We build machine-tending and gluing cells and rent them to small factories. The cells stay ours: our fitters keep them running, and we pay for every repair. We need a floor-mounted six-axis industrial robot arm that loads parts, guides a glue nozzle or polishing head, and stacks finished goods. It works two shifts a day beside lathes and presses, in dry dust, with some splashing at the tool.

One fitter with ordinary tools must be able to do the following on site:

- replace any motor without unbolting the arm from the floor;
- regrease the joints with all covers on;
- reset every axis's zero without measuring equipment.

If power fails, the arm must hold its pose with the full load. It must also hang safely from a workshop hoist. Our control cabinet, which holds the drives, stands apart. The arm must unplug from it at the base.

| Need | Target or limit |
|---|---|
| Payload | 10 kg, its centre of mass 60 mm ahead of the tool face and 50 mm off its axis |
| Working radius, turning axis to wrist centre | 1500 mm |
| Swing about the base | at least ±140° |
| Joint speed, first three axes / last three | at least 150 / 220°/s |
| Repeatability, approached from one side | 0.1 mm |
| Mass | at most 170 kg |
| Foot with its connectors | within 600 × 450 mm |
| Tool face | ISO 9409-1-50-4-M6 |
| Motor supply | 220 V three-phase, 4,650 W rated in all |
| Surroundings | 0 to 40 °C |
| Sealing | IP50; wrist IP54 |
| Volume | 1,500 a year |

The designer's answer:

## What a stretched arm asks of its joints

The links are 175 mm from the turning axis to the shoulder, 655 mm of upper arm, then 165 mm up and 650 mm along to the wrist centre. Stretched, that gives 175 + 655 + √(165² + 650²) = 1,501 mm. The two long links are nearly equal, so the arm also folds close. The tool face lies 115 mm beyond the wrist centre.

The payload's centre of mass lies √(175² + 50²) = 182 mm from the wrist centre. At worst it acts 0.671 + 0.182 = 0.853 m from the elbow axis, which is 84 N m. At the shoulder it is 98.1 N × 1.508 m = 148 N m. The links' own weight adds about 60 and 289 N m, both estimates still to be tested. With the wrist bent, J4 and J5 see 98.1 N × 0.182 m = 18 N m, plus about 1 N m for the wrist.

| Axis | Holding load, N m | Rated at joint, N m | Brake × ratio, N m | Speed, °/s |
|---|---|---|---|---|
| J1 | none (vertical axis) | 420 | 883 | 190 |
| J2 | 437 | 600 | 1,452 | 173 |
| J3 | 144 | 167 | 387 | 223 |
| J4 | 19 | 25 | 94 | 250 |
| J5 | 19 | 22 | 35 | 270 |
| J6 | 5 | 11 | 17.5 | 337 |

J1 only accelerates. The stretched arm's inertia is about 66 kg m² (estimate), so the peak of 1,225 N m reaches full speed in about 0.18 s.

## Where the weight sits

| Choice | Taken | Rejected, and why |
|---|---|---|
| Elbow drive | on the elbow axis | Low in the turret with a parallel link: the 7.9 kg drive costs J2 only 7.9 × 9.81 × 0.655 = 51 N m, while a link adds pivots to maintain |
| Shoulder balance | none | A spring or gas balancer: J2 already carries the load at 73% of its rating |
| Upper arm | on one side of shoulder and elbow | A fork round both: it needs a second bearing at each joint and blocks the motors' way out |
| J6 drive | motor in the wrist | Motor in the elbow with nested shafts and bevels: the 0.65 kg motor loads J3 by only 4 N m |
| J1 motor | beside the axis | On the axis: it would fill the cables' path |

The one-sided arm puts a side moment on J2. Even with all 59 kg of moving mass and payload taken at the arm's outer face, 213 mm off centre, it is 123 N m. J1's peak torque tilts the joint by at most 1,225 N m more. The reducer's main bearings take 2,000 N m.

## Turning the arm round its own cables

J1's upright 1.5 kW motor drives a 23-tooth pinion and a hollow 78-tooth gear, then a hollow cycloidal reducer of 32.54 to 1. The total is 110.35 to 1. A fixed tube of 43 mm bore carries the cables up the middle.

The reducer's main bearings hold the whole arm. With the loaded arm stretched out at rest they see about 437 + 59 × 9.81 × 0.175 = 538 N m, against 1,764 allowed. J2's full peak of 1,500 N m, with the arm's inertia forces on top, could pass that limit, so the controller must hold J2's acceleration below it. If only the two outermost floor anchors resist, the limit puts 1,764 / 0.348 / 2 = 2.5 kN on each. The foot has eight.

J2 and J3 use cycloidal reducers of 121 to 1, with the motors coaxial. J4 to J6 use strain wave units, which are short and light. J4's is hollow for the wrist cables, and a 60:48 belt brings its total to 62.5 to 1. J5 has an equal-ratio belt, so its motor lies behind the fork. J6's motor drives its unit directly.

## Castings that move, and one that does not

| Pieces | Material | Process, and what it asks |
|---|---|---|
| Base | cast iron | sand cast with its connector box; 11 mm cone wall |
| Turret, upper arm, elbow, forearm, wrist body | aluminium A356 | cored castings; draft, 2 mm machining stock, ribs that feed thick bosses |
| Covers | PC-ABS V0 | injection moulded; even walls of 2.5 or 3 mm |
| Pinion, centre gear | 42CrMo4 | turned, ground, hobbed |
| J4 collar / hollow pulley, J6 adapter | aluminium 7075-T6 / 6061-T6 | turned and milled |
| Cable tube, wrist pivot, flange hub, tool flange | steel C45 | turned and milled |
| Stop block, buffer holders | steel C45 | milled |
| Motor plates, connector panel / brackets, floor plate | S235 / DX51D | laser cut, bent where needed |
| Arm lids | aluminium 5052 | laser cut |
| J5 pressure ring | steel C45 | laser cut |
| Encoder board | FR4 | etched and soldered |
| Cable liner / lead guide | acetal / PA12 | moulded / printed |
| Stop buffers | rubber NBR | die cut |

At 1,500 a year, moulds suit the covers and cores suit the closed, hollow links. The sheet parts need no dies.

The forearm's neck is 84 mm across with 6 mm walls, a section modulus of 26,800 mm³. J3's whole peak of 412 N m would stress it to 15 MPa, so strength does not set the wall.

Motors, reducers, belts, bearings, seals and connectors are bought.

## Wires through six joints

Two 40-pin connectors on the base panel take power and signals. The bundle rises through J1, passes J2 and J3 in swivelling conduits of 23 mm bore, and runs through J4's bore inside a plastic liner. The wrist's wires part at plugs on a shelf in the elbow, so the forearm comes off and the arm's main bundle stays in place.

Two cells in the base keep the encoders' turn counts. Every link from base to wrist is earthed, by a lead of its own or by its motor's earth core.

## Building it and opening it again

1. Build the J1 reducer into the turret, and screw both to the base from below.
2. Fit the cable tube, then the J1 motor.
3. Add the J2 drive and the upper arm, then the finished elbow.
4. Fit the forearm, wrist and tool flange.
5. Grease, wire, set the zeros and close the covers.

For lifting, the turret has threads for three M12 eyes, which take a sling with J2 at −15° and J3 at −85°. The centre of mass then lies between the eyes and below them.

A 6 mm key laid in paired slots sets the zero of J1 to J4 and J6. A 4 mm pin sets J5, with one wrist cover off.

## Verdict on each target

The model still has J1's stop at its old size, and still lacks the arm's prop, the places to fix it, and the outside grease inlets and outlets for J5 and J6.

| Target | Verdict |
|---|---|
| Payload and its offset | Holding torque within every rating by calculation; own weight to be tested. J3 and J5 are tightest, at 86% |
| Radius 1500 mm | Met, 1,501 mm |
| Swing ±140° | Met, ±165°; J1's resized stop must leave at least ±140° |
| Speeds | To be tested. The table's speeds need 2,600 to 4,500 rpm, and the motors' rated point is about 3,000 |
| Repeatability 0.1 mm | To be tested |
| Mass 170 kg | Met, 150 kg |
| Foot 600 × 450 mm | Met, 518 × 400 mm, without the mating plugs |
| Tool face | Met: 63 mm face, four M6 on a 50 mm circle, 31.5 mm pilot, 6 mm pin hole |
| Supply | Met: 1,500 + 2,000 + 750 + 200 + 100 + 100 = 4,650 W at 220 V |
| 0 to 40 °C, IP50, wrist IP54 | To be tested |
| Hold on power failure | Met by calculation; J5 is closest, 35 against 19 N m |
| Hoisting | Sling points provided; lift to be tested |
| Unplugs at the base | Met |
| Motor change on the floor | Met for J1, J4 and J5, missed for J2 and J3. Not shown for J6: the wrist bearing, pressed in over the motor's lead guide, must come out first, and a way to draw it with ordinary tools must be worked out before release. Whatever the motor's brake held up must be propped first. Before release the arm needs a prop, and places to fix it, that hold 437 N m at J2 and 144 N m at J3 with a margin for the estimated weights, or it could fall on the fitter |
| Greasing with covers on | Met for J1 to J4; missed for J5 and J6, which have no outside port. Before release each needs a sealed grease inlet and outlet that open outside the covers |
| Zeros without measuring equipment | Met |
| 1,500 a year | Processes chosen for it; not costed |
| Two shifts a day | Not shown; the life of reducers, bearings, belts and moving cables must be worked out from the cells' duty cycle |

## What I accept

- **Gear play.** Each J1 gear is cut 0.07 mm thin. The 0.14 mm of play becomes 0.14 / 78 / 32.54 × 1,616 = 0.09 mm at the outstretched tool face when J1 reverses. No encoder sits on the output to see it.
- **Stops.** The rubber buffers cushion a run-on at jog speed only. At full speed the controller's limits and the brakes must stop the arm. J4 to J6 have no hard stops. Before release, J1's stop must be resized and proven to halt the arm at rated load, full speed and full reach, or a runaway arm could break through it and strike someone. Longer buffers may cost some swing.
- **J6 motor.** Its leads leave through the wrist pivot, so changing it means opening the wrist and drawing its pressed-in bearing, which is still an open point.
- **Tool services.** No air line or tool wiring runs inside the arm.

design.py (build123d, millimetres) builds the pieces and their assembly, and ends with product, the parts list, where each made piece names the folder of its shop programs. Its other words: bodies: what moves as one, the first standing still; joins: how the copies of a body hold; joints: a tree, each at 0 in the pose drawn; couples: gears, screws, belts and cables; order: each copy with the way it comes from, and how far; show: about six seconds of the product at work; stands: false if it is held, hung or bolted down; mounted: what a wall, door or bench holds; yearly: how many are made in a year; spec: the ratings, loads, sizes and flows of such a product; drives: what moves each axis; tools: tool points with their payload; harnesses: wires and cables with their ends, holds and runs, cut to length; tolerances: datums, sizes and fits that matter, by piece. Part 1 of 5:

FILE: design.py
"""Six-axis industrial robot arm: 10 kg at a working radius of 1500 mm."""
import math
from bisect import bisect
from functools import cache
from itertools import accumulate
from typing import NamedTuple

from build123d import *


UP, DOWN, FRONT, REAR, NEAR, FAR = (0, 0, 1), (0, 0, -1), (-1, 0, 0), (1, 0, 0), (0, -1, 0), (0, 1, 0)


def facing(origin, normal):
    return Plane(origin, x_dir=FAR if normal[0] else REAR, z_dir=normal)


def polar(radius, angle):
    return radius * math.cos(math.radians(angle)), radius * math.sin(math.radians(angle))


def ring(pcd, count, start=0):
    return [polar(pcd / 2, start + 360 * k / count) for k in range(count)]


def grid(dx, dy, x=0, y=0):
    return [(x + u * dx / 2, y + v * dy / 2) for u, v in ((1, -1), (1, 1), (-1, 1), (-1, -1))]


class Seat(NamedTuple):
    """A round cut, depth below its plane and over above it. Inside the diameter cored there is no metal."""
    name: str
    plane: Plane
    d: float
    depth: float
    cored: float = 0
    lead: float = 0
    over: float = 0


class Flat(NamedTuple):
    """A milled face on its plane: a rectangle with round corners, cleared up to over."""
    name: str
    plane: Plane
    centre: tuple
    size: tuple
    corner: float
    over: float


class Holes(NamedTuple):
    """Holes below a plane. With a pitch they are tapped, and depth is that of the thread."""
    name: str
    plane: Plane
    points: list
    d: float
    depth: float
    pitch: float = 0
    reamed: bool = False


class Servo(NamedTuple):
    rating: str
    frame: float
    corners: float
    flange: float
    pilot: float
    pcd: float
    screw: int
    shaft: float
    shaft_l: float
    key: float
    end_screw: int
    rotor: float
    lengths: tuple  # stator, brake, encoder
    sockets: tuple  # power, encoder: plug, across, behind the face, the way its mouth looks
    grams: int


class Cycloid(NamedTuple):
    rating: str
    length: float
    output: float
    body: float
    flange: float
    flange_at: tuple  # its two faces, behind the output face
    case_screws: tuple  # circle, count, thread
    output_screws: tuple
    bore: float
    grams: tuple  # case, carrier, input


# Axes
J2_X, J2_Z, ARM_L, J4_UP, FOREARM_L, FLANGE_L = -175, 495, 655, 165, 650, 115
J2_RANGE, J3_RANGE, OVERRUN = [-95, 70], [-85, 75], 2  # the buffers are met so many degrees past each range
AT_ARM = Pos(J2_X, 0, J2_Z)
AT_ELBOW = AT_ARM * Pos(0, 0, ARM_L)
AT_WRIST = AT_ELBOW * Pos(-FOREARM_L, 0, J4_UP)

# Shop sizes
STOCK, DRAFT, LEAD = 2, 0.025, 0.6  # machining stock, draft as a slope, lead-in chamfer
FEED_RIB = 16  # a round rib on the inside of a wall, through which a riser feeds a thicker place
FIT, LARGE_FIT, BOND = 0.03, 0.08, 0.02  # play of a pilot, of one over 100 across, of a bearing ring set in retaining compound
PRESS, SHRINK = 0.025, 0.06  # grip between steel and aluminium up to 50 across, and up to 100, where the outer piece is warmed; a ring stays tight to 70 C
PITCH = {3: 0.5, 4: 0.7, 5: 0.8, 6: 1, 8: 1.25, 10: 1.5, 12: 1.75, 14: 2}
CLEAR = {3: 3.4, 4: 4.5, 5: 5.5, 6: 6.6, 8: 9, 10: 11, 14: 15.5}
HEAD = {3: (5.5, 2.5), 4: (7, 3), 5: (8.5, 4), 6: (10, 5), 8: (13, 6), 10: (16, 8), 14: (21, 12)}  # ISO 4762: head, key
PLATE_T, BRACKET_T, LID_T, BEND_R, COVER_T, EAR_T = 4.76, 3.04, 4.76, 3, 3, 4
EAR_ROUND, CREASE = 0.8, 20  # radius at the root of a cover's ear, clear of the screw head; walls that meet at more degrees than this are rounded
EDGE_BREAK, PAD_BEVEL = 0.3, 0.5  # the castings' cut edges that a hand or a cable meets are broken; the buffers' pads are cast with a bevel
TIE_SLOT, BELT_SLOT = (6, 3.5), (6, 5)  # length, width; travel of a motor plate, width
ZERO_SLOT, ZERO_SLOT_L = 6, 6  # at an axis's zero a straight 6 mm key (DIN 6885) lies in both slots, on one floor
LINK_PIN, WRIST_PIN = (8, 16), (4, 10)  # ISO 2338 dowels that clock the links, half their length in each side

# Servo motors
J1_MOTOR = Servo("1.5 kW, 4.77 N m, 100 frame, 8 N m brake", 100, 132, 10, 95, 115, 8, 19, 45, 6, 6, 56, (112, 36, 32), (("M17 7", 24, 128, REAR), ("M12 8", -20, 162, REAR)), 5800)
J2_MOTOR = Servo("2 kW, 6.37 N m, 130 frame, 12 N m brake", 130, 165, 12, 110, 145, 8, 22, 55, 6, 6, 72, (112, 42, 34), (("M23 6", 20, 140, UP), ("M12 8", -20, 170, UP)), 9800)
J3_MOTOR = Servo("750 W, 2.39 N m, 80 frame, 3.2 N m brake", 80, 104, 8, 70, 90, 6, 19, 35, 6, 5, 44, (78, 32, 24), (("Mini-Fit 2x3", 12, 90, UP), ("Micro-Fit 2x4", -12, 118, UP)), 3000)
J4_MOTOR = Servo("200 W, 0.64 N m, 60 frame, 1.5 N m brake", 60, 80, 7, 50, 70, 4, 14, 30, 5, 0, 30, (54, 28, 22), (("Micro-Fit 2x3", 0, 66, REAR), ("Micro-Fit 2x4", 0, 93, REAR)), 1300)
WRIST_MOTOR = Servo("100 W, 0.32 N m, 40 frame, 0.35 N m brake", 40, 54, 5, 30, 46, 4, 8, 25, 3, 0, 20, (46, 32, 22), (("Micro-Fit 2x3", -11, 69, DOWN), ("Micro-Fit 2x4", 3, 90, DOWN)), 650)
J6_MOTOR = WRIST_MOTOR._replace(rating=WRIST_MOTOR.rating + ", flying leads", end_screw=3, sockets=())
PILOT_H, END_THREAD, LEADS_AT, LEADS_H, LEADS_OUTLET = 3, {3: 8, 5: 16, 6: 16}, 54, 1.5, (14, 10)
SOCKET = {"M23 6": (28, 28, 22), "M17 7": (22, 22, 22), "M12 8": (16, 16, 16), "Mini-Fit 2x3": (17, 13, 14), "Micro-Fit 2x3": (13, 10, 12), "Micro-Fit 2x4": (16, 10, 12)}  # wide, high, deep

# Cycloidal reducers
J1_GEAR = Cycloid("hollow 50C, 32.54 to 1, 490 N m, main bearings 1764 N m", 68, 176, 192, 222, (23, 47), (208, 8, 8), (140, 9, 10), 68, (4000, 10600, 850))
J2_GEAR = Cycloid("60N, 121 to 1, 600 N m, main bearings 2000 N m", 69.5, 134, 153, 183, (22, 46), (168, 16, 8), (100, 6, 14), 38, (3000, 5900, 300))
J3_GEAR = Cycloid("20E, 121 to 1, 167 N m, main bearings 882 N m", 65, 105, 124, 145, (25, 45), (135, 16, 6), (78, 6, 10), 32, (1600, 3100, 160))
SPIGOT_L, REGISTER, CORD, INPUT_L = 10, 4, 2, 28
SQUEEZED = 0.78  # height of an O-ring in a face, as a share of its cord
J1_CARRIER_RING, CARRIER_RING, J1_MOTOR_RING, PILOT_CORD = (86, 2), (56, 2), (89, 3), 1.5  # bore, cord
J2_WASHER, J3_WASHER = (15, 28, 2.5), (10.5, 20, 2)  # ISO 7089, under the carrier screws on aluminium
HUB_BEARING = (85, -64, -54)  # 6813 under the centre gear: outside, its two faces
DISC_ROOM, CRANK_WAYS, CRANK_WAY_D = (132, -30, -24), ring(116, 3), 12  # grease passes the J1 unit by its cranks and discs
MODULE, PINION_Z, WHEEL_Z, BACKLASH = 2, 23, 78, 0.07  # spur stage of J1; each gear is cut so much thin
PINION_AT, PINION_W, PINION_L, PINION_HUB = 284, 18, 36, 36
WHEEL_AT, WHEEL_W, WHEEL_BORE, WHEEL_SCREWS = 285, 16, 62, ring(78, 6)
WHEEL_BEARING, WHEEL_JOURNAL, WHEEL_SHOULDER, WHEEL_HUB_BORE, WHEEL_REGISTER = (60, 78, 10), 60.02, 65, 53, 9  # second bearing of the centre gear, pressed on an m5 journal
J1_MOTOR_X = MODULE * (PINION_Z + WHEEL_Z) / 2

# Strain wave units: hollow size 20 at J4, size 17 at J5 and J6
W20_FLANGE, W20_FLANGE_T, W20_BODY, W20_DEPTH, W20_OUT, W20_OUT_AT = 95, 8, 74, 25.5, 62, 19
W20_BORE, W20_SHAFT, W20_SEAL_SEAT, W20_IN, W20_IN_AT = 21, 26, 31, 34, -31.5
W20_CASE, W20_TURN = (84, 12), 15
W20_CASE_SCREWS, W20_OUT_SCREWS, W20_IN_SCREWS = ring(*W20_CASE, W20_TURN), ring(46, 8), ring(27.5, 6)
W17_FLANGE, W17_FLANGE_T, W17_BODY, W17_BODY_L, W17_OUT, W17_OUT_AT, W17_SPIGOT, W17_SPIGOT_L = 79, 6, 63, 26, 50, 30, 54, 4
W17_CAM, W17_HUB, W17_HUB_END, W17_HUB_FLOOR = 42, 18, 13, 2  # at J6 an end screw draws the hub's floor onto the motor's shaft
W17_CASE_SCREWS, W17_OUT_SCREWS = ring(71, 8, 22.5), ring(27, 6)

# Belts, HTD 3M
BELT_PITCH, BELT_W, BELT_BACK, BELT_LAND, GROOVE_W, GROOVE_DEPTH = 3, 6, 0.8, 0.38, 2, 1.3
J4_BELT, J5_BELT = (60, 48, 68.76), (30, 30, 172.5)  # teeth on the reducer, on the motor, centres
PULLEY_HUB, PULLEY_RIM, PULLEY_FACE = 5.5, 1, 7.5
BELT_MID = PULLEY_HUB + PULLEY_RIM + PULLEY_FACE / 2
SET_SCREW_WAY = facing((0, 0, PULLEY_HUB / 2), FAR)
HOLLOW_PULLEY_D, HOLLOW_PULLEY_L, HOLLOW_PULLEY_WEB, HOLLOW_PULLEY_FACE, HOLLOW_PULLEY_LIP = 59, 12.5, 6, 7.5, 3

# Base
FOOT_HALF, FOOT_CUT, FOOT_PAD, FOOT_WAIST, FOOT_T, FOOT_RELIEF = 200, 149, 110, 171, 20, 5
ANCHOR_OUT, ANCHOR_IN, ANCHOR_D, DOWEL_AT = 174, 135, 14, 152
BASE_R, BASE_NECK_R, BASE_KNEE, BASE_H, BASE_WALL = 162, 142, 151, 207, 11
BASE_CEILING = 183
BOX_END, BOX_HALF, BOX_TOP = 286, 107, 190  # its floor lies level with the foot's top
BOX_MID = (FOOT_T + BOX_TOP) / 2
ZERO_LUG_R, ZERO_LUG_W, J1_ZERO = 152, 26, (146, 180)  # radius of the slots' floor, angle
STOP_X, STOP_L, STOP_W, STOP_H, STOP_FOOT, STOP_FOOT_T, STOP_SCREWS = 167, 38.1, 21, 54, 88, 12, [(5, -34), (5, 34)]
STOP_WEDGE, STOP_SUNK, STOP_CHEEK = 14, 4, 9  # its flanks lie flat on the turret's lug; its foot is keyed between two cheeks of the base
STOP_KEY = STOP_FOOT - 0.1  # the foot over its two milled ends
J1_BUFFER_SIZE, J1_BUFFER_T, J1_BUFFER_MID, J1_BUFFER_SCREWS = (40, 37), 8, -3, [(-8, 0), (8, 0)]
J1_BUFFER_OUT, SHOULDER_SCREW = 4, (6, 5, 8, 10, 4.5)  # the screws stand outside the lug's way; shoulder, thread, its length, head, its height
TUBE_D, TUBE_BORE, TUBE_L, TUBE_FLANGE, TUBE_FLANGE_T, TUBE_RING_AT, TUBE_SCREWS = 50, 43, 145, 76, 6, 10, ring(64, 4, 45)
J1_OUT = facing((0, 0, BASE_H - REGISTER), DOWN)
CEILING = facing((0, 0, BASE_CEILING), DOWN)
DRAIN_ANGLE, DRAIN_Z, DRAIN_RIB, DRAIN_RIB_L = 100, 194.5, 24, 64  # J1's grease outlet runs in a rib under the reducer, between two of its screws
J1_DRAIN, ARM_DRAINS = (10, 33), [(10, 14), (8, 14)]  # bore of an outlet's way, and how far from the axis it opens under the carrier
BASE_PLUG = Plane((*polar(BASE_NECK_R - 0.5, DRAIN_ANGLE), DRAIN_Z), x_dir=UP, z_dir=(*polar(1, DRAIN_ANGLE), 0))
BOX_FACE = facing((BOX_END, 0, BOX_MID), REAR)
STOP_SEAT = facing((STOP_X, 0, BOX_TOP + 1), UP)
PANEL_SIZE, PANEL_SCREWS = (204, 166), grid(186, 148)
INLETS, INLET_CUT, INLET_SCREWS, INLET_FLANGE_T, INLET_BACK = [(46, 15), (-18, 15)], (35, 86), (32, 103), 5, 14  # housings of size 16B
EARTH_AT, BASE_EARTH_AT, ARM_EARTH_AT = (82, 15), (50, 0), (-18, 14)
EARTH_BAR, EARTH_BAR_SCREWS, EARTH_WAYS, EARTH_PITCH = (9, 84, 8), [(0, -37), (0, 37)], 9, 7
LINK_EARTH_THREAD = 7.5  # each end of an earth lead across J3, J4 or J5 has an M4 screw of its own, on a bare machined face
FLOOR_SEAT, FLOOR_PLATE_D, FLOOR_PLATE_T, FLOOR_SCREWS = facing((0, 0, 8), DOWN), 325, 1.52, ring(313, 6, 30)
TRAY_Z, TRAY_L, TRAY_W, TRAY_LIP, TONGUE_W, TONGUE_H, TRAY_SCREW_Y, TRAY_SCREW_Z = 38, 130, 160, 24, 48, 55, 56, 17
TONGUE_L, CLIP_INSET = 24, 7  # the tongue's top is bent level for a clip, whose rubber reaches over the sheet's edge
TRAY_CLIP = Plane((CLIP_INSET - TRAY_L - BEND_R - TONGUE_L, 0, TONGUE_H), x_dir=NEAR, z_dir=UP)
BOARD_AT, BOARD_SIZE, BOARD_SCREWS, BOARD_T, STANDOFF_H = (-58, -22), (64, 100), grid(56, 92), 1.6, 8
ENCODER_SOCKETS, LINK_SOCKET, CELL_SOCKETS = [(6, 14 * k - 35) for k in range(6)], (24, 0), [(-22, 28), (-22, 14)]
CELL_D, CELL_L, CELL_X, CELL_Y, TIE_X, TIE_W = 14.5, 50.5, -112, 56, (-100, -74), 3.6
AT_TRAY = Pos(BOX_END, 0, TRAY_Z)

# Turret
SKIRT_R, SKIRT_Z, DISC_R, DISC_Z, DISC_TOP, TURRET_WALL = 146, 208, 160, 258, 274, 10
LUG_R, LUG_W = 161, 44
DRUM_R, DRUM_NEAR, DRUM_FAR = 105, -115, 103
TEARDROP = [(0, 0, DRUM_R), (-36, -130, -28), (55, -109, 50)]
NECK_ROWS = [(266, -155.5), (295, -157), (322, -164), (350, -176), (385, -200), (408, -226), (440, -246), (495, -250), (545, -225), (595, -180)]  # height, front
FLANK_FRONT, FLANK_REAR, TURRET_REAR = (-80, 101), (165, 76), 184
LEDGE_X, LEDGE_Z, SLOPE, SLOPE_L = 156, 339, 44, 308
J2_PADS, J2_PAD_Y, J2_PAD_R, J2_ZERO = (208, 58), 80, 113, (101, 77)
EYE_RIB_X, EYE_RIB_Y, EYE_RIB_W, EYE_RIB_TOP = 48, 127, 24, 376  # each rib ends in a boss for an M12 lifting eye (DIN 580)
# The robot is lifted by three eyes and a three-leg sling, with J2 at -15 and J3 at -85: its centre of mass then lies between the eyes and below them.
DRUM_EYE = facing((J2_X, 27, J2_Z + DRUM_R - 1), UP)  # the third, in the wall between the J2 motor and its reducer
LUG_WAY_R, LUG_WAY_Y = 132, 63
DECK_Z, CHAMBER_D, CHAMBER_TOP, HUB_BOSS_D, HUB_BOSS_TOP = 319, 170, 305, 92, 329
POST_R, POST_ANGLE, POST_L, POST_W, POST_H, POST_FOOT = 12, -75, 48, 48, 66, -36  # it reaches over the tube, and holds the bundle on the axis
POST_SCREWS = [(POST_FOOT - 2, way * 7.5) for way in (-1, 1)]
POST_FEED = (44, 24, 6, 36, -45)  # a rib on the deck feeds the post's boss from the motor's block: length, width, corner, x, y
POST_CLIP = facing((0, 0, POST_H - CLIP_INSET), REAR)
SLOPE_FACE = facing((LEDGE_X, 0, LEDGE_Z), (polar(1, SLOPE)[1], 0, polar(1, SLOPE)[0]))
LEDGE = facing((0, 0, LEDGE_Z), UP)
WHEEL_BEARING_SEAT = facing((0, 0, CHAMBER_TOP), DOWN)
WHEEL_SEAT_DEPTH = 10.5  # the ring stays off the floor, so that the J1 unit alone places the gear lengthwise
J1_SEAL_SEAT, J1_SEAL_DEPTH = WHEEL_BEARING_SEAT.offset(-WHEEL_SEAT_DEPTH), 9
POST_SEAT = Plane((*polar(POST_R, POST_ANGLE), HUB_BOSS_TOP + 2), x_dir=polar(-1, POST_ANGLE), z_dir=UP)
J1_MOTOR_FACE = facing((J1_MOTOR_X, 0, 330), UP)
PINION_WELL_D, PINION_WELL_DEPTH = 60, 60  # cored under the J1 motor and left as cast, clear of the pinion and its end screw
J2_OUT = facing((J2_X, DRUM_FAR + 1 + REGISTER, J2_Z), FAR)
J2_MOTOR_FACE = Plane((J2_X, 14, J2_Z), x_dir=(TEARDROP[2][0], 0, TEARDROP[2][1]), z_dir=NEAR)
J2_RIM = facing((J2_X, DRUM_NEAR, J2_Z), NEAR)
TURRET_PORT = facing((0, 99, 428), FAR)
J2_COVER_SCREWS = [(98, 0), (0, 98), (-98, 0), (-4, -101)]
J2_COVER_BOSSES = (26, 136, 136, 26)  # their lengths; the two on the thin drum run inward to the reducer's wall, which feeds them
J2_COVER_KNEE, J2_COVER_H, J2_COVER_BEVEL = 57, 84, 32
HOOD_LOW_SCREWS, HOOD_TOP_SCREWS = [(174, -59), (174, 59)], [(-53, 294), (53, 294)]
HOOD_KNEE, HOOD_TOP, HOOD_BAND = 477, 538, 12  # an upright band crowns its sloping facets
HOOD_CAP_AT, HOOD_CAP_SIZE, HOOD_CAP_H, HOOD_CAP_FALL = 297, (120, 40), 13, 17  # a wedge on the hood's top ear: its middle along the slope, height there, slope of its roof
HOOD_CAP_T = 2.5
HOOD_CAP_SCREWS = [(u, v - HOOD_CAP_AT) for u, v in HOOD_TOP_SCREWS]
TURRET_PLUGS = [facing((-LUG_R, 0, 264), FRONT), facing((J2_X + polar(DRUM_R + 2, 70)[0], 42, J2_Z + polar(DRUM_R + 2, 70)[1]), (polar(1, 70)[0], 0, polar(1, 70)[1])),
                facing((28, 54, DECK_Z), UP)]  # J1 in, J2 in; J1's vent for the first filling, under the hood

# Upper arm, about the J2 axis
HUB_R, WAIST_HALF, WAIST_AT, WAIST_R = 85, 70, 395, 2100
ARM_NEAR, ARM_SPLIT, ARM_FAR, ARM_FAR_TOP, ARM_BEAD, ARM_RIB_W, ARM_RIB_Y = 123, 130, 213, 182, 15, 18, 109
ARM_WALL, ARM_ROOM_R = 9, 14  # the back's corners are filled out, and feed its walls from end to end
ARM_OUTLINE = [(0, 0, DRUM_R), (WAIST_R + WAIST_HALF, WAIST_AT, -WAIST_R), (0, ARM_L, HUB_R), (-WAIST_R - WAIST_HALF, WAIST_AT, -WAIST_R)]
J3_PADS, J3_PAD_Y, J3_PAD_R, J3_ZERO = (190, -20), 122, 95, (79, 20)
LOW_LID, TOP_LID = facing((0, 205, 0), FAR), facing((0, 177, ARM_L), FAR)
LOW_LID_D, TOP_LID_D, LID_LAP, LOW_HUB_T, TOP_HUB_T = 186, 146, 14, 22, 16
J2_OUTLET, J3_OUTLET = (270, 119.5), (30, 111)  # grease plugs in the hubs' rims: angle, y
BUFFER_SIZE, BUFFER_T, BUFFER_SCREWS = (42, 34), 12, [(-11, 0), (11, 0)]
HOLDER_L, HOLDER_W, HOLDER_T = 40, 14.287, 12.7
HOLDER_FOOT, HOLDER_FOOT_T = 35, 11.2  # backs the rubber in its window, and is dowelled to the seat
LUG_OVER_SEAT, J2_LUG_R, J3_LUG_R = 3, 129, 114  # the stop lugs pass outside the buffers' seats, so that they meet rubber only

# Elbow, about the J3 axis
ELBOW_NEAR, ELBOW_FAR, CAP_R, NOSE_X, NOSE_R, ELBOW_WALL = -92, 97, 82, -140, 63, 7
# x, bottom, top, height of the widest line (all from the J4 axis), half width, fullness below and above
HEAD_ROWS = [(-143, -63, 63, 0, 63, 2, 2), (-128, -66, 66, 0, 71, 2, 2), (-108, -72, 72, 2, 84, 2, 2.2), (-85, -80, 79, 5, 93, 2, 2.4), (-40, -95, 93, 9, 101, 2, 2.6), (15, -106, 101, 10, 102, 2.1, 2.6),
             (65, -108, 90, 2, 96, 2.4, 2.4), (100, -104, 70, -14, 88, 2.8, 2.3), (125, -97, 45, -30, 78, 3, 2.2), (142, -90, 16, -42, 62, 3, 2.1), (150, -82, -12, -50, 40, 2.8, 2), (153, -60, -40, -50, 10, 2, 2)]
CHEEK_ROWS = [(-150, 62, 10, 14), (-128, 72, 2, 20), (-87, 84, -17, 35), (-15, 90, -35, 55), (70, 86, -39, 64), (120, 77, -37, 64), (160, 64, -35, 62)]  # x, half width, bottom and top of the flat
CHEEK_BEVELS = (0.27, 0.5)  # slopes of the bands below and above it
THROAT_ROWS = [(-72, -42, 30, 0, 25, 2, 2), (-50, -73, 50, 0, 38, 2, 2), (-25, -88, 60, 0, 46, 2, 2), (10, -93, 70, 0, 54, 2.1, 2.3), (48, -94, 78, 0, 66, 2.2, 2.8), (72, -101, 88, 0, 74, 2.15, 2.7),
               (90, -114, 100, 0, 78, 2.1, 2.5), (104, -132, 108, 0, 81, 2.1, 2.4), (132, -137, 110, 0, 84, 2.1, 2.4)]
THROAT_ROOM = [(-46, -13, 32), (-40, -30, 26), (-8, -20, 38), (36, -19, 34), (36, 14, 34), (-42, 12, 34)]
J3_OUT = facing((0, ELBOW_FAR + 1 + REGISTER, 0), FAR)
J3_MOTOR_FACE = facing((0, 20, 0), NEAR)
J3_RIM = facing((0, ELBOW_NEAR, 0), NEAR)
NOSE = facing((NOSE_X, 0, J4_UP), FRONT)
J4_SEAT, J4_WALL, J4_CUP_D, NOSE_T = NOSE.offset(-74), 14, 112, 58  # the reducer sits in a cup behind the nose, 50 from the collar's bearing
NOSE_BEARING, J4_ZERO = (80, 100, 10), (60, 180)
TAIL_FACE = facing((77, 0, J4_UP), (1, 0, 1))
TAIL_SCREWS = [(-28, 122), (28, 122), (-50, -76), (50, -76)]
TAIL_WINDOW = [(0, -44, 42), (48, -42, 22), (54, 60, 24), (0, 66, 50), (-54, 60, 24), (-48, -42, 22)]
TAIL_EARTHS, TAIL_EAR_D = [(72, 50), (-72, 50)], 14  # ears in the window, for the earth leads from the upper arm and to the forearm
CAP_SCREWS, CAP_ROWS = ring(150, 4, 45), [(0, CAP_R, CAP_R, 0), (18, 71, 78, 2), (36, 57, 73, 6)]  # height, half width, half height, lift
CAP_BOSSES = (30, 46, 120, 120)  # each screw's boss runs inward to a thicker wall, which feeds it
CROWN_RIB = [(-88, 71), (-10, 90)]  # inside the head, from the nose to the tail window's rim: x, height over the J4 axis
TOP_BOSSES = [(-88, 16, 85), (-28, 28, 101)]  # x, half spacing, height over the J4 axis
J4_POSTS, J4_PLATE_SCREWS, J4_MOTOR_ANGLE = facing((-17, 0, J4_UP), REAR), grid(94, 20, 0, -2), 257
J4_MOTOR_AT = polar(J4_BELT[2], J4_MOTOR_ANGLE)
J4_PLATE_HALF, J4_PLATE_GAP, J4_PLATE_TOP = 55, 39, 18
SHELF_AT, SHELF_W, SHELF_L, SHELF_BAR, SHELF_BAR_AT = 6, 56, 78, (14, 108), 26  # plug shelf over the J4 axis
SHELF_SCREWS, SHELF_TIE, SHELF_SLOT = [(-SHELF_BAR_AT, -47), (-SHELF_BAR_AT, 47)], 62, (4, 8)
SHELF_SEAT = Plane(J4_POSTS.from_local_coords((0, SHELF_AT)), x_dir=DOWN, z_dir=REAR)
ELBOW_PORT = facing((22, 91, J4_UP), FAR)
ELBOW_PLUGS = [facing((-88, -84, J4_UP), NEAR), facing((-88, 84, J4_UP), FAR), facing((HUB_R + 1, 42, 0), REAR)]  # J4 in; J4 out and J3 in
TIE_POST_AT, TIE_POST_Y, TIE_POST_H = 67.5, 33, 30  # on the J3 drum, inside the head
COLLAR_HUB, COLLAR_HUB_L, COLLAR_T, COLLAR_SPIGOT, COLLAR_WELL, COLLAR_WEB = 80, 56, 13, 70, 60, 10.5
SLEEVE_BORE, SLEEVE_L, COLLAR_NECK = 70, 25, 69  # a hardened and ground inner ring IR 70 x 80 x 25 is the seal's track and the bearing's seat
LINER_D, LINER_T, LINER_L, LINER_FLANGE, LINER_FLANGE_T, LINER_SCREWS = 19.6, 1.2, 78, 38, 3, ring(28, 3)

# Forearm and wrist, about the wrist centre
ROOT_X, ROOT_T, ROOT_SCREWS, SCALLOP_D, SCALLOP_PCD, SCALLOP_L = 496, 14, ring(113, 6, 30), 42, 135.2, 34
FORK_HALF, SLOT_HALF, SLOT_END, FORK_RIM, FOREARM_WALL = 72, 41, 86, 11, 6
# x, half height, half width, fullness
FOREARM_ROWS = [(0, 60, 89, 8), (60, 60, 89, 8), (125, 60, 89, 8), (170, 58, 88, 6.5), (205, 54, 86, 5), (225, 52, 80, 3.8), (242, 50, 69, 3), (268, 47, 55, 2.4), (295, 44, 46, 2.1), (325, 42, 42, 2),
                (420, 43, 43, 2), (445, 45, 45, 2), (462, 50, 50, 2), (474, 58, 58, 2), (483, 63, 63, 2), (499, 63, 63, 2)]
OVAL = [(0, 0, 57), (125, 243, 300), (199, -10, 37), (199, 10, 37), (125, -243, 300)]
OVAL_CROWN = [(3, 0, 46), (68, 454, 500), (180, -4, 29), (180, 4, 29), (68, -454, 500)]
OVAL_H, OVAL_SKIRT, OVAL_T = 17.5, 6, 2.5
NECK_RIB_H, NECK_RIB_ROWS = 17, [(236, 69), (250, 65), (268, 58), (295, 50.5), (325, 47), (420, 47.5), (445, 49.5), (462, 54), (474, 59), (484, 60)]  # x, half width
OVAL_SCREWS = [(-51, 0), (28, 51), (127, 51), (204, 41), (204, -41), (127, -51), (28, -51)]
ROOT = facing((ROOT_X, 0, 0), REAR)
NEAR_CHEEK, FAR_CHEEK = facing((0, -FORK_HALF, 0), NEAR), facing((0, FORK_HALF, 0), FAR)
J5_FLOOR, PIVOT_FLOOR = facing((0, -59, 0), NEAR), facing((0, 48, 0), FAR)
FORK_FEEDS, FORK_FEED_D = [polar(47, way * 112.5) for way in (-1, 1)], 24  # pads inside the near rim lead from the risers to the J5 unit's seat, whose cut trims them
CHEEK_FEEDS = [(SLOT_END + 9, way * 50) for way in (-1, 1)]  # ribs behind the slot's end, through which the far cheek is fed
J5_PLATE_SIZE, J5_PLATE_SCREWS = (46, 74), grid(26, 61)
WRIST_HALF, WRIST_R, WRIST_NOSE_R, WRIST_TAIL, WRIST_ROOM = 37, 45, 40, 62, 22.5
WRIST_FACE = facing((-63, 0, 0), FRONT)
BEARING, BEARING_SPLIT = (25, 47, 12), 32  # 6005-2RS with C3 play
JOURNAL, FLOAT = 24.99, 0.5  # its inner ring slides on a g6 journal, so that the J5 unit alone places the wrist
PIVOT_SPIGOT, PIVOT_FLANGE, PIVOT_FLANGE_T, PIVOT_BORE, PIVOT_SCREWS = 48, 68, 4, 18, ring(58, 4, 45)
ADAPTER_T, ADAPTER_BOSS, ADAPTER_L = 3, 62, 12
TOOL_D, TOOL_SCREWS, TOOL_PILOT, TOOL_PILOT_L, TOOL_PIN = 63, ring(50, 4, 45), 31.5, 6, (0, 25)  # ISO 9409-1-50-4-M6
TOOL_HUB_D, TOOL_SKIRT_AT, J6_ZERO = 58, 1, (29, 0)  # the hub shows as a groove between the J6 unit and the flange's skirt
TOOL_BORE, TOOL_WEB, TOOL_LIP, TOOL_WELL = 12.5, 7.5, 2, 36.5  # the flange covers the hub's screws, so that its pilot bore is whole
TOOL_HUB_SCREWS, TOOL_HUB_PIN, TOOL_SUNK = ring(45, 8, 22.5), (0, -22.5), (8, 4.5)
PRESSURE_RING = (13, 37, 1.9)  # spreads the J5 output screws' load over the cast web: bore, outside, thickness
ROOT_PIN, W17_PIN, J5_ZERO, DATUM_D = (50, 0), (0, 13.5), (0, 39), 12  # dowels; a 4 mm pin passes fork and wrist at J5's zero
ZERO_PLUG = (4.5, 7, 8, 2)  # shuts the fork's zero pin hole once the pin is out: shank, its length, head, its height
LEAD_GROOVE_W, LEAD_GROOVE_Y = 16, 30  # takes the J6 leads while the motor slides in
GUIDE_DISC, GUIDE_DISC_T, GUIDE_D, GUIDE_BORE, GUIDE_L, GUIDE_TIE = 42.6, 4.7, 16.6, 13, 12, 15  # lead guide
FINGER_W, FINGER_FACE, FINGER_BACK, FINGER_L, FINGER_GROOVE = 5, 2.8, 7.8, 19, (2, 4)  # its finger holds the leads on the J5 axis; depth and width of the groove for their tie
EARTH_WAY, ADAPTER_EARTH, EARTH_BAY = (3.2, 2.6), (24.7, -3.5), (31, 28)  # the wrist's earth lead runs from a bay behind the adapter along the groove, and in a way under the guide's disc
EARTH_SEAT, EARTH_BOSS, FOREARM_EARTHS = facing((82, 54, 22), FAR), (16, 32), [(0, -8), (0, 8)]  # leads from the elbow and to the wrist
J5_SEAT = facing((0, J5_FLOOR.origin.Y - W17_FLANGE_T, 0), FAR)
J6_SEAT = WRIST_FACE.offset(ADAPTER_T)
TOOL_T = FLANGE_L + J6_SEAT.origin.X - W17_OUT_AT
RAIL_SEAT, RAIL_L, RAIL_W, RAIL_SCREWS, RAIL_TIES = facing((68, 54, -23), FAR), 148, 22, [(-8, 0), (8, 0)], (32, 125)

# Fittings
PLUG_THREAD, PLUG_L, PLUG_SUNK, FINE, GREASE_WAY, CONDUIT_D, CONDUIT_BORE = 12, 7, 2, 1.5, 7, 29.5, 23
GLAND_THREAD, GLAND_THREAD_L, GLAND_BORE, GLAND_H, GLAND_NUT = 25, 10, 20, 18, (30, 4)
SET_SCREW_L, WASHER, M5_WASHER, END_WASHER = 6, (4.3, 9, 0.8), (5.3, 10, 1), (6.6, 26, 3)  # bore, outside, thickness
BAR_LOCK, EARTH_LOCK = (4.1, 7.6, 0.9), (5.1, 9.2, 1.2)  # DIN 127 B, pressed flat
CLIP_D, CLIP_W, CLIP_T, CLIP_BEND, CLIP_SCREW, CLIP_END, CLIP_LEGS = 20, 12, 0.8, 1.5, (18, 0), 24, 1.8  # P-clip DIN 3016-1: bundle, band; its two legs together
CLIP_RUBBER, CLIP_RUBBER_W, CLIP_LIP, CLIP_RUN, CLIP_ARC = 1.5, 14.4, 0.8, 8, 299  # its lining
CLIP_AXIS = CLIP_D / 2 + CLIP_RUBBER + CLIP_T
J1_SEAL, J4_SEAL = (TUBE_D, 72, 8), (COLLAR_HUB, 100, 7)  # DIN 3760


# ---------------------------------------------------------------- shapes that many pieces use
def tangents(circles, inset=0):
    """Start, middle and end of each arc of a band laid anticlockwise round circles (x, y, r); r < 0 is a hollow."""
    normals = []
    for (x, y, r), (u, v, s) in zip(circles, circles[1:] + circles[:1]):
        normals.append(math.degrees(math.atan2(v - y, u - x) - math.acos((r - s) / math.hypot(u - x, v - y))))
    arcs = []
    for k, (x, y, r) in enumerate(circles):
        sweep = (normals[k] - normals[k - 1]) % 360 - (360 if r < 0 else 0)
        arcs.append([Vector(x, y) + Vector(polar(r - inset, normals[k - 1] + sweep * f)) for f in (0, 0.5, 1)])
    return arcs


def outline(circles, inset=0):
    arcs = tangents(circles, inset)
    return Wire([e for a, b in zip(arcs, arcs[1:] + arcs[:1]) for e in (Edge.make_three_point_arc(*a), Edge.make_line(a[2], b[0]))])


def stack(plane, levels):
    """A ruled loft through levels (height, circles, inset)."""
    return Solid.make_loft([plane.offset(h) * outline(circles, inset) for h, circles, inset in levels], ruled=True)


def prism(plane, circles, *levels):
    return stack(plane, [(h, circles, inset) for h, inset in levels])


def corners(w, h, r, x=0, y=0):
    return [(u, v, r) for u, v in grid(w - 2 * r, h - 2 * r, x, y)]


def both_sides(half):
    return [(x, -y, r) for x, y, r in half] + half[::-1]


def drafted(circles, near, far, y=0):
    """A rib or pad of that outline in x and z, which narrows both ways from the parting at y."""
    return prism(facing((0, y, 0), NEAR), circles, *[(h, abs(h) * DRAFT) for h in sorted({-far, 0, near})])


def turned(plane, profile, arc=360):
    """A profile of points (radius, height) or (radius, height, fillet), revolved about the plane's normal."""
    with BuildPart() as body:
        with BuildSketch(Plane.XZ) as section:
            with BuildLine():
                Polyline([p[:2] for p in profile], close=True)
            make_face()
            for r, h, radius in (p for p in profile if len(p) > 2):
                fillet(section.vertices().sort_by_distance((r, h, 0))[0], radius)
        revolve(axis=Axis.Z, revolution_arc=arc)
    return plane.location * body.part.solid()


def rod(plane, d, low, high, at=(0, 0), top=None):
    base = Plane(plane.from_local_coords((*at, low)), plane.x_dir, plane.z_dir)
    return Solid.make_cone(d / 2, top / 2, high - low, base) if top else Solid.make_cylinder(d / 2, high - low, base)


def slab(plane, low, high, size=900):
    return plane.location * Pos(-size / 2, -size / 2, low) * Solid.make_box(size, size, high - low)


def roofed(points, fall, half=130):
    """All that lies within a polygon in x and z which sinks by fall (x, z) for each mm away from the parting."""
    return Solid.make_loft([Wire.make_polygon([(x - abs(y) * fall[0], y, z - abs(y) * fall[1]) for x, z in points]) for y in (-half, 0, half)], ruled=True)


def evenly(rows, count):
    """Rows at even steps, on curves that pass through the given ones and never overshoot them."""
    steps = [math.hypot(b[0] - a[0], max(abs(v - u) for u, v in zip(a[1:], b[1:]))) for a, b in zip(rows, rows[1:])]
    rates = [[(v - u) / h for u, v in zip(a, b)] for a, b, h in zip(rows, rows[1:], steps)]
    slopes = [rates[0], *([2 * p * q / (p + q) if p * q > 0 else 0 for p, q in zip(a, b)] for a, b in zip(rates, rates[1:])), rates[-1]]
    out = []
    for i in range(count):
        s, k = i * sum(steps) / (count - 1), 0
        while k < len(steps) - 1 and s > steps[k]:
            s, k = s - steps[k], k + 1
        t, h = s / steps[k], steps[k]
        out.append([(1 + 2 * t) * (1 - t) ** 2 * a + t * (1 - t) ** 2 * h * p + t * t * (3 - 2 * t) * b + t * t * (t - 1) * h * q for a, b, p, q in zip(rows[k], rows[k + 1], slopes[k], slopes[k + 1])])
    return out


def quarter(tip, mid, half, n, count=7):
    """Evenly spaced points (u, y) on a quarter of a full ellipse, from its tip on the parting, with draft."""
    rises = [(math.sin(t) ** (2 / n), abs(math.cos(t)) ** (2 / n) * (k < 200)) for k in range(201) for t in [k * math.pi / 400]]
    fine = [(mid + (tip - mid - math.copysign(DRAFT * half * r, tip - mid)) * c, half * r) for r, c in rises]
    run = [0, *accumulate(math.dist(a, b) for a, b in zip(fine, fine[1:]))]
    spots = [(bisect(run, s := run[-1] * k / count) - 1, s) for k in range(count)]
    return [tuple(a + (b - a) * (s - run[i]) / (run[i + 1] - run[i]) for a, b in zip(fine[i], fine[i + 1])) for i, s in spots] + [fine[-1]]


def egg_section(row, upright=False):
    s, low, high, mid, half, n_low, n_high = row
    points = quarter(low, mid, half, n_low) + quarter(high, mid, half, n_high)[-2::-1]
    place = lambda s, u, y: Vector(u, y, s) if upright else Vector(s, y, u)
    first, last = math.dist(*points[:2]), math.dist(*points[-2:])
    return Wire([Edge.make_spline([place(s, u, side * y) for u, y in points], [place(0, DRAFT, side) * first, place(0, DRAFT, -side) * last], parameters=list(range(len(points))), scale=False) for side in (1, -1)])


def egg(rows, wall=0, upright=False, count=22):
    """A smooth body through rows (place, low, high, widest line, half width, fullness low and high); with wall, the room in it."""
    inner = []
    for k, (s, low, high, mid, half, *full) in enumerate(rows):
        a, b = rows[max(k - 1, 0)], rows[min(k + 1, len(rows) - 1)]
        slopes = [sign * (b[i] - a[i]) / (b[0] - a[0]) for i, sign in ((1, -1), (2, 1), (4, 1))]
        shift = wall * math.sin(math.atan(sum(slopes) / 3))
        less = [wall * math.hypot(1, m) - m * shift for m in slopes]
        inner.append((s + shift, low + less[0], high - less[1], mid, half - less[2], *full))
    return Solid.make_loft([egg_section(row, upright) for row in evenly(inner, count)])


def radial(angle, radius, y, x=0, z=0):
    """The plane on a drum about y that looks outward at an angle from +x toward +z."""
    u, v = polar(1, angle)
    return Plane((x + radius * u, y, z + radius * v), x_dir=FAR, z_dir=(u, 0, v))


def flipped(plane):
    return Plane(plane.origin, plane.x_dir, -plane.z_dir)


def tapped(name, plane, points, m, depth):
    return Holes(name, plane, points, m, depth, PITCH[m])


def drill_size(holes):
    """Diameter and full depth of the drill that goes first."""
    if holes.pitch:
        return round(holes.d - holes.pitch + 0.01, 1), holes.depth + 2 * holes.pitch
    return (holes.d - 0.2, holes.depth + 1) if holes.reamed else (holes.d, holes.depth)


def cutters(cut):
    if isinstance(cut, Flat):
        return [prism(cut.plane, corners(*cut.size, cut.corner, *cut.centre), (0, 0), (cut.over, 0))]
    if isinstance(cut, Seat):
        r = cut.d / 2
        mouth = [(r, -cut.lead), (r + cut.lead + 0.2, 0.2), (0, 0.2)] if cut.lead else [(r, cut.over), (0, cut.over)]
        return [turned(cut.plane, [(0, -cut.depth), (r, -cut.depth), *mouth])]
    d, depth = drill_size(cut)
    step = [(d / 2, -cut.depth), (cut.d / 2, -cut.depth)] if d < cut.d else []
    hole = turned(Plane.XY, [(0, -depth - 0.3 * d), (d / 2, -depth), *step, (cut.d / 2, 1), (0, 1)])
    return [cut.plane.location * Pos(x, y) * hole for x, y in cut.points]


def machine(cuts):
    """Cuts the seats, faces and holes out of the part that is being built."""
    for kind in (Flat, Seat, Holes):
        if tools := [tool for cut in cuts if isinstance(cut, kind) for tool in cutters(cut)]:
            add(tools, mode=Mode.SUBTRACT)


def case_screws(gear):
    return ring(*gear.case_screws[:2], 180 / gear.case_screws[1])


def output_screws(gear):
    return ring(*gear.output_screws[:2])


def ring_seat(plane, o_ring, cored=0, on_pilot=False):
    """The recess that squeezes an O-ring against the face on plane. The ring lies against its wall, or on a pilot with room to spread."""
    return Seat("O-ring seat", plane, o_ring[0] + (2.8 if on_pilot else 2) * o_ring[1], round(SQUEEZED * o_ring[1], 2), cored)


def motor_screws(motor):
    return ring(motor.pcd, 4, 45)


def zero_slot(face, floor, angle, reach=24):
    """A slot in the rim of a joint's face, open outward from the radius floor."""
    along = Plane(face.origin, face.from_local_coords(polar(1, angle)) - face.origin, face.z_dir)
    return Flat("zero slot", along.offset(-ZERO_SLOT_L), (floor + reach / 2 - 1.4, 0), (reach + 2.8, ZERO_SLOT), 2.8, ZERO_SLOT_L)


def carrier_pin(gear):
    """Midway between two of the carrier's screws."""
    return polar(gear.output_screws[0] / 2, 180 / gear.output_screws[1])


def pin_slot(face, at, pin, corner, depth=0):
    """It is long toward the axis, so that the register centres the piece and the dowel only clocks it."""
    along, depth = Plane(face.origin, face.from_local_coords(at) - face.origin, face.z_dir), depth or pin[1] / 2 + 0.5
    return Flat("dowel slot", along.offset(-depth), (math.hypot(*at), 0), (pin[0] + 2, pin[0] + FIT), corner, depth)


def carrier_slot(face, gear):
    """For the carrier's dowel, in the face that it bears on."""
    x, y = carrier_pin(gear)
    return pin_slot(face, (x, -y), LINK_PIN, 2.8)


def pin_hole(plane, at, pin, mirrored=False):
    return Holes("dowel hole", plane, [(at[0], -at[1] if mirrored else at[1])], pin[0], pin[1] / 2 + 0.5, reamed=True)


def grease_ports(planes, depths, d=GREASE_WAY):
    return [cut for plane, depth in zip(planes, depths) for cut in (Holes("grease plug", plane, [(0, 0)], PLUG_THREAD, PLUG_SUNK + PLUG_L + 2.5, FINE), Holes("grease way", plane, [(0, 0)], d, depth))[:1 + (depth > 0)]]


def grease_outlet(plug, floor, d, radius):
    """A way from a plug outside toward the axis, and a port from there to the floor that the carrier bears on, inside its O-ring."""
    x, y, z = floor.to_local_coords(plug.origin)
    return [*grease_ports([plug], [math.hypot(x, y) - radius], d), Holes("grease port", floor, [polar(radius, math.degrees(math.atan2(y, x)))], GREASE_WAY, -z)]


def earth_threads(plane, points):
    return tapped("earth lead screws", plane, points, 4, LINK_EARTH_THREAD)


def stop_lug(pads, limits, seat, outside):
    """The outline of a lug whose two ends lie flat on the buffers at pads when its joint overruns limits."""
    first, last = pads[0] + limits[1] + OVERRUN, pads[1] + limits[0] - OVERRUN
    inside, r = seat + LUG_OVER_SEAT, 3
    corner = lambda angle, way, radius: (*polar(radius, angle + way * math.degrees(math.asin((BUFFER_SIZE[1] / 2 + r - 1) / radius))), r)
    low, high = inside + r + 0.1, outside - r + 0.1
    return [corner(first, 1, low), corner(first, 1, high), (0, 0, outside), corner(last, -1, high), corner(last, -1, low), (0, 0, -inside)]


# ---------------------------------------------------------------- base
FLOOR, FOOT_TOP, BASE_TOP = facing((0, 0, 0), DOWN), facing((0, 0, FOOT_T), UP), facing((0, 0, BASE_H), UP)
ANCHORS = grid(2 * ANCHOR_OUT, 2 * ANCHOR_IN) + grid(2 * ANCHOR_IN, 2 * ANCHOR_OUT)
BASE_CUTS = [
    *[Flat("foot pad", FLOOR, at, (104, 104), 10, STOCK + 1) for at in grid(FOOT_HALF + FOOT_PAD, FOOT_HALF + FOOT_PAD)],
    Seat("floor plate seat", FLOOR_SEAT, FLOOR_PLATE_D + 2, 0, 296, over=11),
    Seat("screw seat", CEILING, 166, 0, TUBE_D - 6, over=STOCK + 1),
    Seat("tube lead-in", CEILING, TUBE_D, 3, TUBE_D - 6, 1),
    Seat("top face", BASE_TOP, 2 * ZERO_LUG_R + 6, 0, J1_GEAR.output - 8, over=STOCK + 1),
    Seat("reducer register", BASE_TOP, J1_GEAR.output, REGISTER, TUBE_D - 6, LEAD),
    ring_seat(flipped(J1_OUT), J1_CARRIER_RING, TUBE_D - 6),
    Seat("tube pilot", flipped(J1_OUT), TUBE_D, 21, TUBE_D - 6),
    Flat("stop seat", STOP_SEAT, (2, 0), (STOP_L + 13, STOP_FOOT + 0.05), 4.2, STOP_SUNK + 2),
    zero_slot(BASE_TOP, *J1_ZERO, 12),
    Flat("panel face", BOX_FACE, (0, 0), (226, 184), 10, 6),
    Holes("anchor holes", FOOT_TOP, ANCHORS, ANCHOR_D, FOOT_T + STOCK + 1),
    Holes("dowel holes", FOOT_TOP, grid(2 * DOWEL_AT, 2 * DOWEL_AT), 8, FOOT_T + 1, reamed=True),
    Holes("carrier screws", flipped(J1_OUT), output_screws(J1_GEAR), CLEAR[10], 21),
    carrier_slot(flipped(J1_OUT), J1_GEAR),
    tapped("tube screws", CEILING, TUBE_SCREWS, 5, 12),
    tapped("earth screw", CEILING, [BASE_EARTH_AT], 5, 11.5),
    *grease_outlet(BASE_PLUG, flipped(J1_OUT), *J1_DRAIN),
    tapped("floor plate screws", FLOOR_SEAT, FLOOR_SCREWS, 4, 10),
    tapped("stop screws", STOP_SEAT, STOP_SCREWS, 10, 24),
    tapped("panel screws", BOX_FACE, PANEL_SCREWS, 5, 12),
]


def make_foot(low, high):
    with BuildPart() as foot:
        with BuildSketch(Plane.XY.offset(high)):
            with BuildLine():
                for angle in range(0, 360, 90):
                    at = lambda x, y: Vector(x, y).rotate(Axis.Z, angle)
                    ThreePointArc(at(FOOT_HALF, -FOOT_PAD), at(FOOT_WAIST, 0), at(FOOT_HALF, FOOT_PAD))
                    Polyline(at(FOOT_HALF, FOOT_PAD), at(FOOT_HALF, FOOT_CUT), at(FOOT_CUT, FOOT_HALF), at(FOOT_PAD, FOOT_HALF))
            make_face()
        extrude(amount=high - low, dir=DOWN, taper=1.5)
    return foot.part

@cache
def base_skin():
    top = BASE_H + STOCK
    with BuildPart() as skin:
        add(turned(Plane.XY, [(0, FOOT_T), (BASE_R + 5, FOOT_T), (BASE_R - 0.5, FOOT_T + 3, 6), (BASE_NECK_R, BASE_KNEE), (BASE_NECK_R - 1.2, top), (0, top)]))
        with BuildPart() as box:
            for z, less in ((FOOT_T, 0), (BOX_TOP, 3.2)):
                with BuildSketch(Plane.XY.offset(z)):
                    Rectangle(BOX_END + 5 - less, 2 * (BOX_HALF - less), align=(Align.MIN, Align.CENTER))
            loft(ruled=True)
            fillet(box.edges().group_by(Axis.Z)[-1].filter_by(Axis.X), 8)
        fillet([e for e in skin.edges(Select.NEW) if e.center().Z > FOOT_T + 0.5], 6)
        with BuildPart():
            add(make_foot(-STOCK, FOOT_T))
            for size in ((2 * FOOT_PAD + 2, 500), (500, 2 * FOOT_PAD + 2)):
                add(prism(Plane.XY, corners(*size, 10), (-STOCK, 0), (FOOT_RELIEF, 4)), mode=Mode.SUBTRACT)
        add(prism(STOP_SEAT, corners(STOP_L, STOP_FOOT + 2 * STOP_CHEEK, 5, 1), (-4, 0), (STOP_SUNK, 0.5)))
        add(prism(Plane.XY, corners(30, ZERO_LUG_W, 3, 15 - ZERO_LUG_R), (BOX_TOP, 0), (top, 0.5)))
    return skin.part


@cache
def base_room():
    r, neck, roof = BASE_R - BASE_WALL, BASE_NECK_R - BASE_WALL, BASE_CEILING - STOCK
    with BuildPart() as room:
        add(turned(Plane.XY, [(0, -30), (r - 2, -30), (r, FOOT_T), (neck, BASE_KNEE), (neck - 1, roof + 6, 12), (86, roof + 6), (80, roof), (TUBE_D / 2 - STOCK, roof), (TUBE_D / 2 - STOCK, BASE_H - STOCK),
                              (J1_GEAR.output / 2 - STOCK, BASE_H - STOCK), (J1_GEAR.output / 2 - 4, BASE_H + 25), (0, BASE_H + 25)]))
        add(prism(BOX_FACE, corners(2 * BOX_HALF - 24, BOX_TOP - FOOT_T - 22, 22), (-200, 0), (12, 0)))
        add(prism(STOP_SEAT, corners(STOP_L + 20, STOP_FOOT + 10, 10, -6), (-20, 4), (-8, 0)), mode=Mode.SUBTRACT)  # boss under the stop
        add(prism(BASE_PLUG, corners(DRAIN_RIB, DRAIN_RIB, 8), (-DRAIN_RIB_L, 0), (0, 0)), mode=Mode.SUBTRACT)
    return room.part


def make_base():
    with BuildPart() as base:
        add(base_skin())
        add(base_room(), mode=Mode.SUBTRACT)
        machine(BASE_CUTS)
    return base.part


# ---------------------------------------------------------------- turret
def reducer_seats(out, gear, mouth):
    """The stepped bore that takes a cycloidal reducer's case, cleared up to mouth over its flange seat."""
    seat = out.offset(-gear.flange_at[1])
    m = gear.case_screws[2]
    return [Seat("flange seat", seat, gear.flange + 2, 0, gear.body - 6, over=mouth),
            Seat("reducer bore", seat, gear.body, gear.length + 2 - gear.flange_at[1], gear.body * 0.5, LEAD),
            tapped("case screws", seat, case_screws(gear), m, 2 * m + 5)]


def buffer_seats(pads):
    seat = (BUFFER_SIZE[0] + 12, BUFFER_SIZE[1] + 8)
    return [cut for pad in pads for cut in (Flat("buffer seat", pad, (0, 0), seat, 10, STOCK + 1), tapped("buffer screws", pad, BUFFER_SCREWS, 8, 14.5), pin_hole(pad, (0, 0), LINK_PIN)._replace(name="buffer dowel"))]


def conduit_port(plane, seat, wall):
    return [Seat("conduit seat", plane, seat, 0, over=STOCK + 1), Holes("conduit thread", plane, [(0, 0)], GLAND_THREAD, wall + 2 * FINE, FINE)]


SKIRT = facing((0, 0, SKIRT_Z), DOWN)
J2_PAD_FACES = [radial(angle, J2_PAD_R, J2_PAD_Y, J2_X, J2_Z) for angle in J2_PADS]
EYE_SEATS = [*[facing((EYE_RIB_X, way * EYE_RIB_Y, EYE_RIB_TOP), UP) for way in (-1, 1)], DRUM_EYE]
TURRET_CUTS = [
    Seat("skirt rim", SKIRT, 2 * LUG_R + 8, 0, 2 * SKIRT_R - 26, over=7),
    *reducer_seats(J1_OUT, J1_GEAR, STOCK + 1),
    Seat("seal seat", J1_SEAL_SEAT, J1_SEAL[1], J1_SEAL_DEPTH, TUBE_D, LEAD),
    Seat("bearing seat", WHEEL_BEARING_SEAT, WHEEL_BEARING[1] + BOND, WHEEL_SEAT_DEPTH, TUBE_D, LEAD),
    Seat("datum pilot", J1_SEAL_SEAT.offset(-J1_SEAL_DEPTH), TUBE_D + 10, 10, TUBE_D),
    zero_slot(SKIRT, *J1_ZERO),
    zero_slot(J2_OUT.offset(-1 - REGISTER), J2_ZERO[0], -J2_ZERO[1], 12),
    *[cut for eye in EYE_SEATS for cut in (Seat("eye seat", eye, 34, 0, over=STOCK + 2), tapped("lifting eye", eye, [(0, 0)], 12, 25))],
    Seat("drum rim", J2_OUT.offset(-1 - REGISTER), 2 * J2_PAD_R + 8, 0, J2_GEAR.flange - 6, over=STOCK + 1),
    *reducer_seats(J2_OUT, J2_GEAR, 44),
    Seat("motor pilot", J2_OUT.offset(-J2_GEAR.length - 2), J2_MOTOR.pilot, 25.5, J2_MOTOR.pilot - 6),
    *conduit_port(TURRET_PORT, 44, 18),
    Flat("cover rim", J2_RIM, (0, -27), (224, 280), 26, STOCK + 1),
    Flat("motor seat", J2_MOTOR_FACE, (0, 0), (132, 132), 26, STOCK + 1),
    ring_seat(J2_MOTOR_FACE, (J2_MOTOR.pilot, PILOT_CORD), J2_MOTOR.pilot - 6, True),
    tapped("motor screws", J2_MOTOR_FACE, motor_screws(J2_MOTOR), 8, 15),
    Flat("hood slope", SLOPE_FACE, (0, 165), (270, 330), 26, 8),
    Flat("hood ledge", LEDGE, (LEDGE_X + 20, 0), (40, 190), 10, 12),
    Flat("motor seat", J1_MOTOR_FACE, (0, 0), (104, 104), 10, STOCK + 1),
    Seat("motor pilot", J1_MOTOR_FACE, J1_MOTOR.pilot, PILOT_H + SQUEEZED * J1_MOTOR_RING[1], 56, LEAD),
    Flat("post seat", POST_SEAT, (POST_FOOT, 0), (32, 36), 10, STOCK + 1),
    tapped("motor screws", J1_MOTOR_FACE, motor_screws(J1_MOTOR), 8, 18),
    tapped("post screws", POST_SEAT, POST_SCREWS, 4, 9.5),
    tapped("cover screws", J2_RIM, J2_COVER_SCREWS, 5, 14),
    tapped("hood screws", LEDGE, HOOD_LOW_SCREWS, 5, 10),
    tapped("hood screws", SLOPE_FACE, HOOD_TOP_SCREWS, 5, 10),
    *buffer_seats(J2_PAD_FACES),
    *grease_ports(TURRET_PLUGS, (68, 33, 0)),
]


def turret_section(z, front, wall):
    (x0, y0), (x1, y1), rear = FLANK_FRONT, FLANK_REAR, TURRET_REAR - wall
    points = quarter(front, x0, y0 - wall, 2.5)
    step, flank, edges = math.dist(*points[:2]), Vector(x1 - x0, y1 - y0).normalized(), []
    for side in (1, -1):
        at = lambda x, y: Vector(x, side * y, z)
        way = Vector(flank.X, side * flank.Y)
        edges += [Edge.make_spline([at(*p) for p in points], [Vector(DRAFT, side) * step, way * step], parameters=list(range(len(points))), scale=False),
                  Edge.make_line(at(x0, y0 - wall), at(x1, y1 - wall)),
                  Edge.make_tangent_arc(at(x1, y1 - wall), way, at(rear - 1, y1 - 20)),
                  Edge.make_line(at(rear - 1, y1 - 20), at(rear + 1, 0))]
    return Wire(edges)


def turret_body(wall=0):
    rows = [(z, front + wall * (1.5 if 350 < z < 450 else 1.1)) for z, front in NECK_ROWS]
    return Solid.make_loft([turret_section(z, front, wall) for z, front in evenly(rows, 18)])


def above_slope(lift, fall=0):
    """What lies over the hood's ledge and slope, and over the drum's back."""
    run, rise = polar(SLOPE_L, SLOPE)
    return roofed([(260, LEDGE_Z + lift), (LEDGE_X, LEDGE_Z + lift), (LEDGE_X - run, LEDGE_Z + rise + lift), (J2_X + 50, J2_Z + 84 + lift), (J2_X - 120, J2_Z + 20), (J2_X - 120, 700), (260, 700)], (0, fall))


@cache
def turret_skin():
    drum, crown = facing((J2_X, 0, J2_Z), FAR), DRUM_R + 2
    with BuildPart() as skin:
        add(turret_body())
        add(above_slope(5, 0.03), mode=Mode.SUBTRACT)
        add(turned(Plane.XY.rotated((0, 0, -60)), [(DISC_R - 4, 250), (DISC_R - 4, 291, 26), (215, 320), (215, 250)], 120), mode=Mode.SUBTRACT)
        add(rod(drum, 2 * LUG_WAY_R, LUG_WAY_Y, 120, top=2 * LUG_WAY_R + 4), mode=Mode.SUBTRACT)  # way of the arm's stop lug
        add(rod(drum, 30, LUG_WAY_Y, 120, polar(LUG_WAY_R - 2, -23.5), top=34), mode=Mode.SUBTRACT)  # blunts its edge at the slope
        flank = Plane((FLANK_FRONT[0], -FLANK_FRONT[1], 0), x_dir=(FLANK_REAR[0] - FLANK_FRONT[0], FLANK_FRONT[1] - FLANK_REAR[1], 0), z_dir=(FLANK_FRONT[1] - FLANK_REAR[1], FLANK_FRONT[0] - FLANK_REAR[0], 0))
        add(prism(flank, [(22, 322, 4), (182, 322, 4), (22, 477, 4)], (-3, 2), (1, 0)), mode=Mode.SUBTRACT)  # sunk panel
        add(turned(Plane.XY.rotated((0, 0, 90)), [(0, SKIRT_Z - 8), (SKIRT_R, SKIRT_Z - 8), (SKIRT_R, DISC_Z - 2), (DISC_R, DISC_Z, 2), (DISC_R, DISC_TOP - 1, 3), (116, DISC_TOP + 3), (114, 287, 4), (0, 298)]))
        add(turned(drum, [(0, 0), (crown, 0), (DRUM_R, DRUM_FAR + STOCK), (0, DRUM_FAR + STOCK)]).fuse(prism(flipped(drum), TEARDROP, (0, DRUM_R - crown), (STOCK - DRUM_NEAR, 0.2))))
        add(drafted(corners(118, 112, 4, -10, 323), 102, 0))  # pad between two ribs
        add(drafted(corners(17, 114, 5, -65, 323), 113, 0))
        add(drafted(corners(16, 30, 5, -77, 285), 108, 0))  # low rib before the front one
        add(drafted(corners(62, 34, 3, -7, 283), 116, 0))  # step at the pad's foot
        ends = corners(EYE_RIB_W, 2 * EYE_RIB_Y + EYE_RIB_W, 3, EYE_RIB_X)
        rib = [ends[0], (EYE_RIB_X + 3, 0, EYE_RIB_W / 2), *ends[1:3], (EYE_RIB_X - 3, 0, EYE_RIB_W / 2), ends[3]]
        add(prism(Plane.XY, rib, (250, 0), (400, 0)) & drafted(corners(60, 118, 5, EYE_RIB_X, EYE_RIB_TOP - 53.5), 145, 145))
        add(drafted(corners(30, 72, 4, 15 - LUG_R, SKIRT_Z + 29), LUG_W / 2, LUG_W / 2))  # stop lug
        add(rod(TURRET_PORT, 42, -10, STOCK, top=38))
        add([buffer_pad(pad, J2_PAD_Y - BUFFER_SIZE[0] / 2 - 2) for pad in J2_PAD_FACES])
        add(roofed([(-200, SKIRT_Z - 5.5), (200, SKIRT_Z - 5.5), (200, 150), (-200, 150)], (0, -DRAFT), 170), mode=Mode.SUBTRACT)
    return skin.part


def buffer_pad(face, widest):
    """A pad under a buffer, with draft both ways from y = widest. Its stock is bevelled down past the seat, so that the cut leaves no square edge."""
    along, half = Plane((face.origin.X, widest, face.origin.Z), face.z_dir, FAR), BUFFER_SIZE[0] / 2 + 2
    ends = [face.origin.Y - widest + way * half for way in (-1, 1)]
    levels = [(h, abs(h) * DRAFT) for h in sorted({0, *ends})]
    with BuildPart() as pad:
        add(prism(along, corners(19, BUFFER_SIZE[1], 2, STOCK - 8.5), *levels))
        for z in (-20, STOCK + 2):
            less = z + PAD_BEVEL
            side = [(h - sum(ends) / 2 + less * ((h == ends[0]) - (h == ends[1])), BUFFER_SIZE[1] / 2 - inset - less) for h, inset in levels]
            with BuildSketch(face.offset(z)):
                Polygon(*[(u, -v) for u, v in side], *side[::-1], align=None)
        loft(ruled=True, mode=Mode.INTERSECT)
    return pad.part
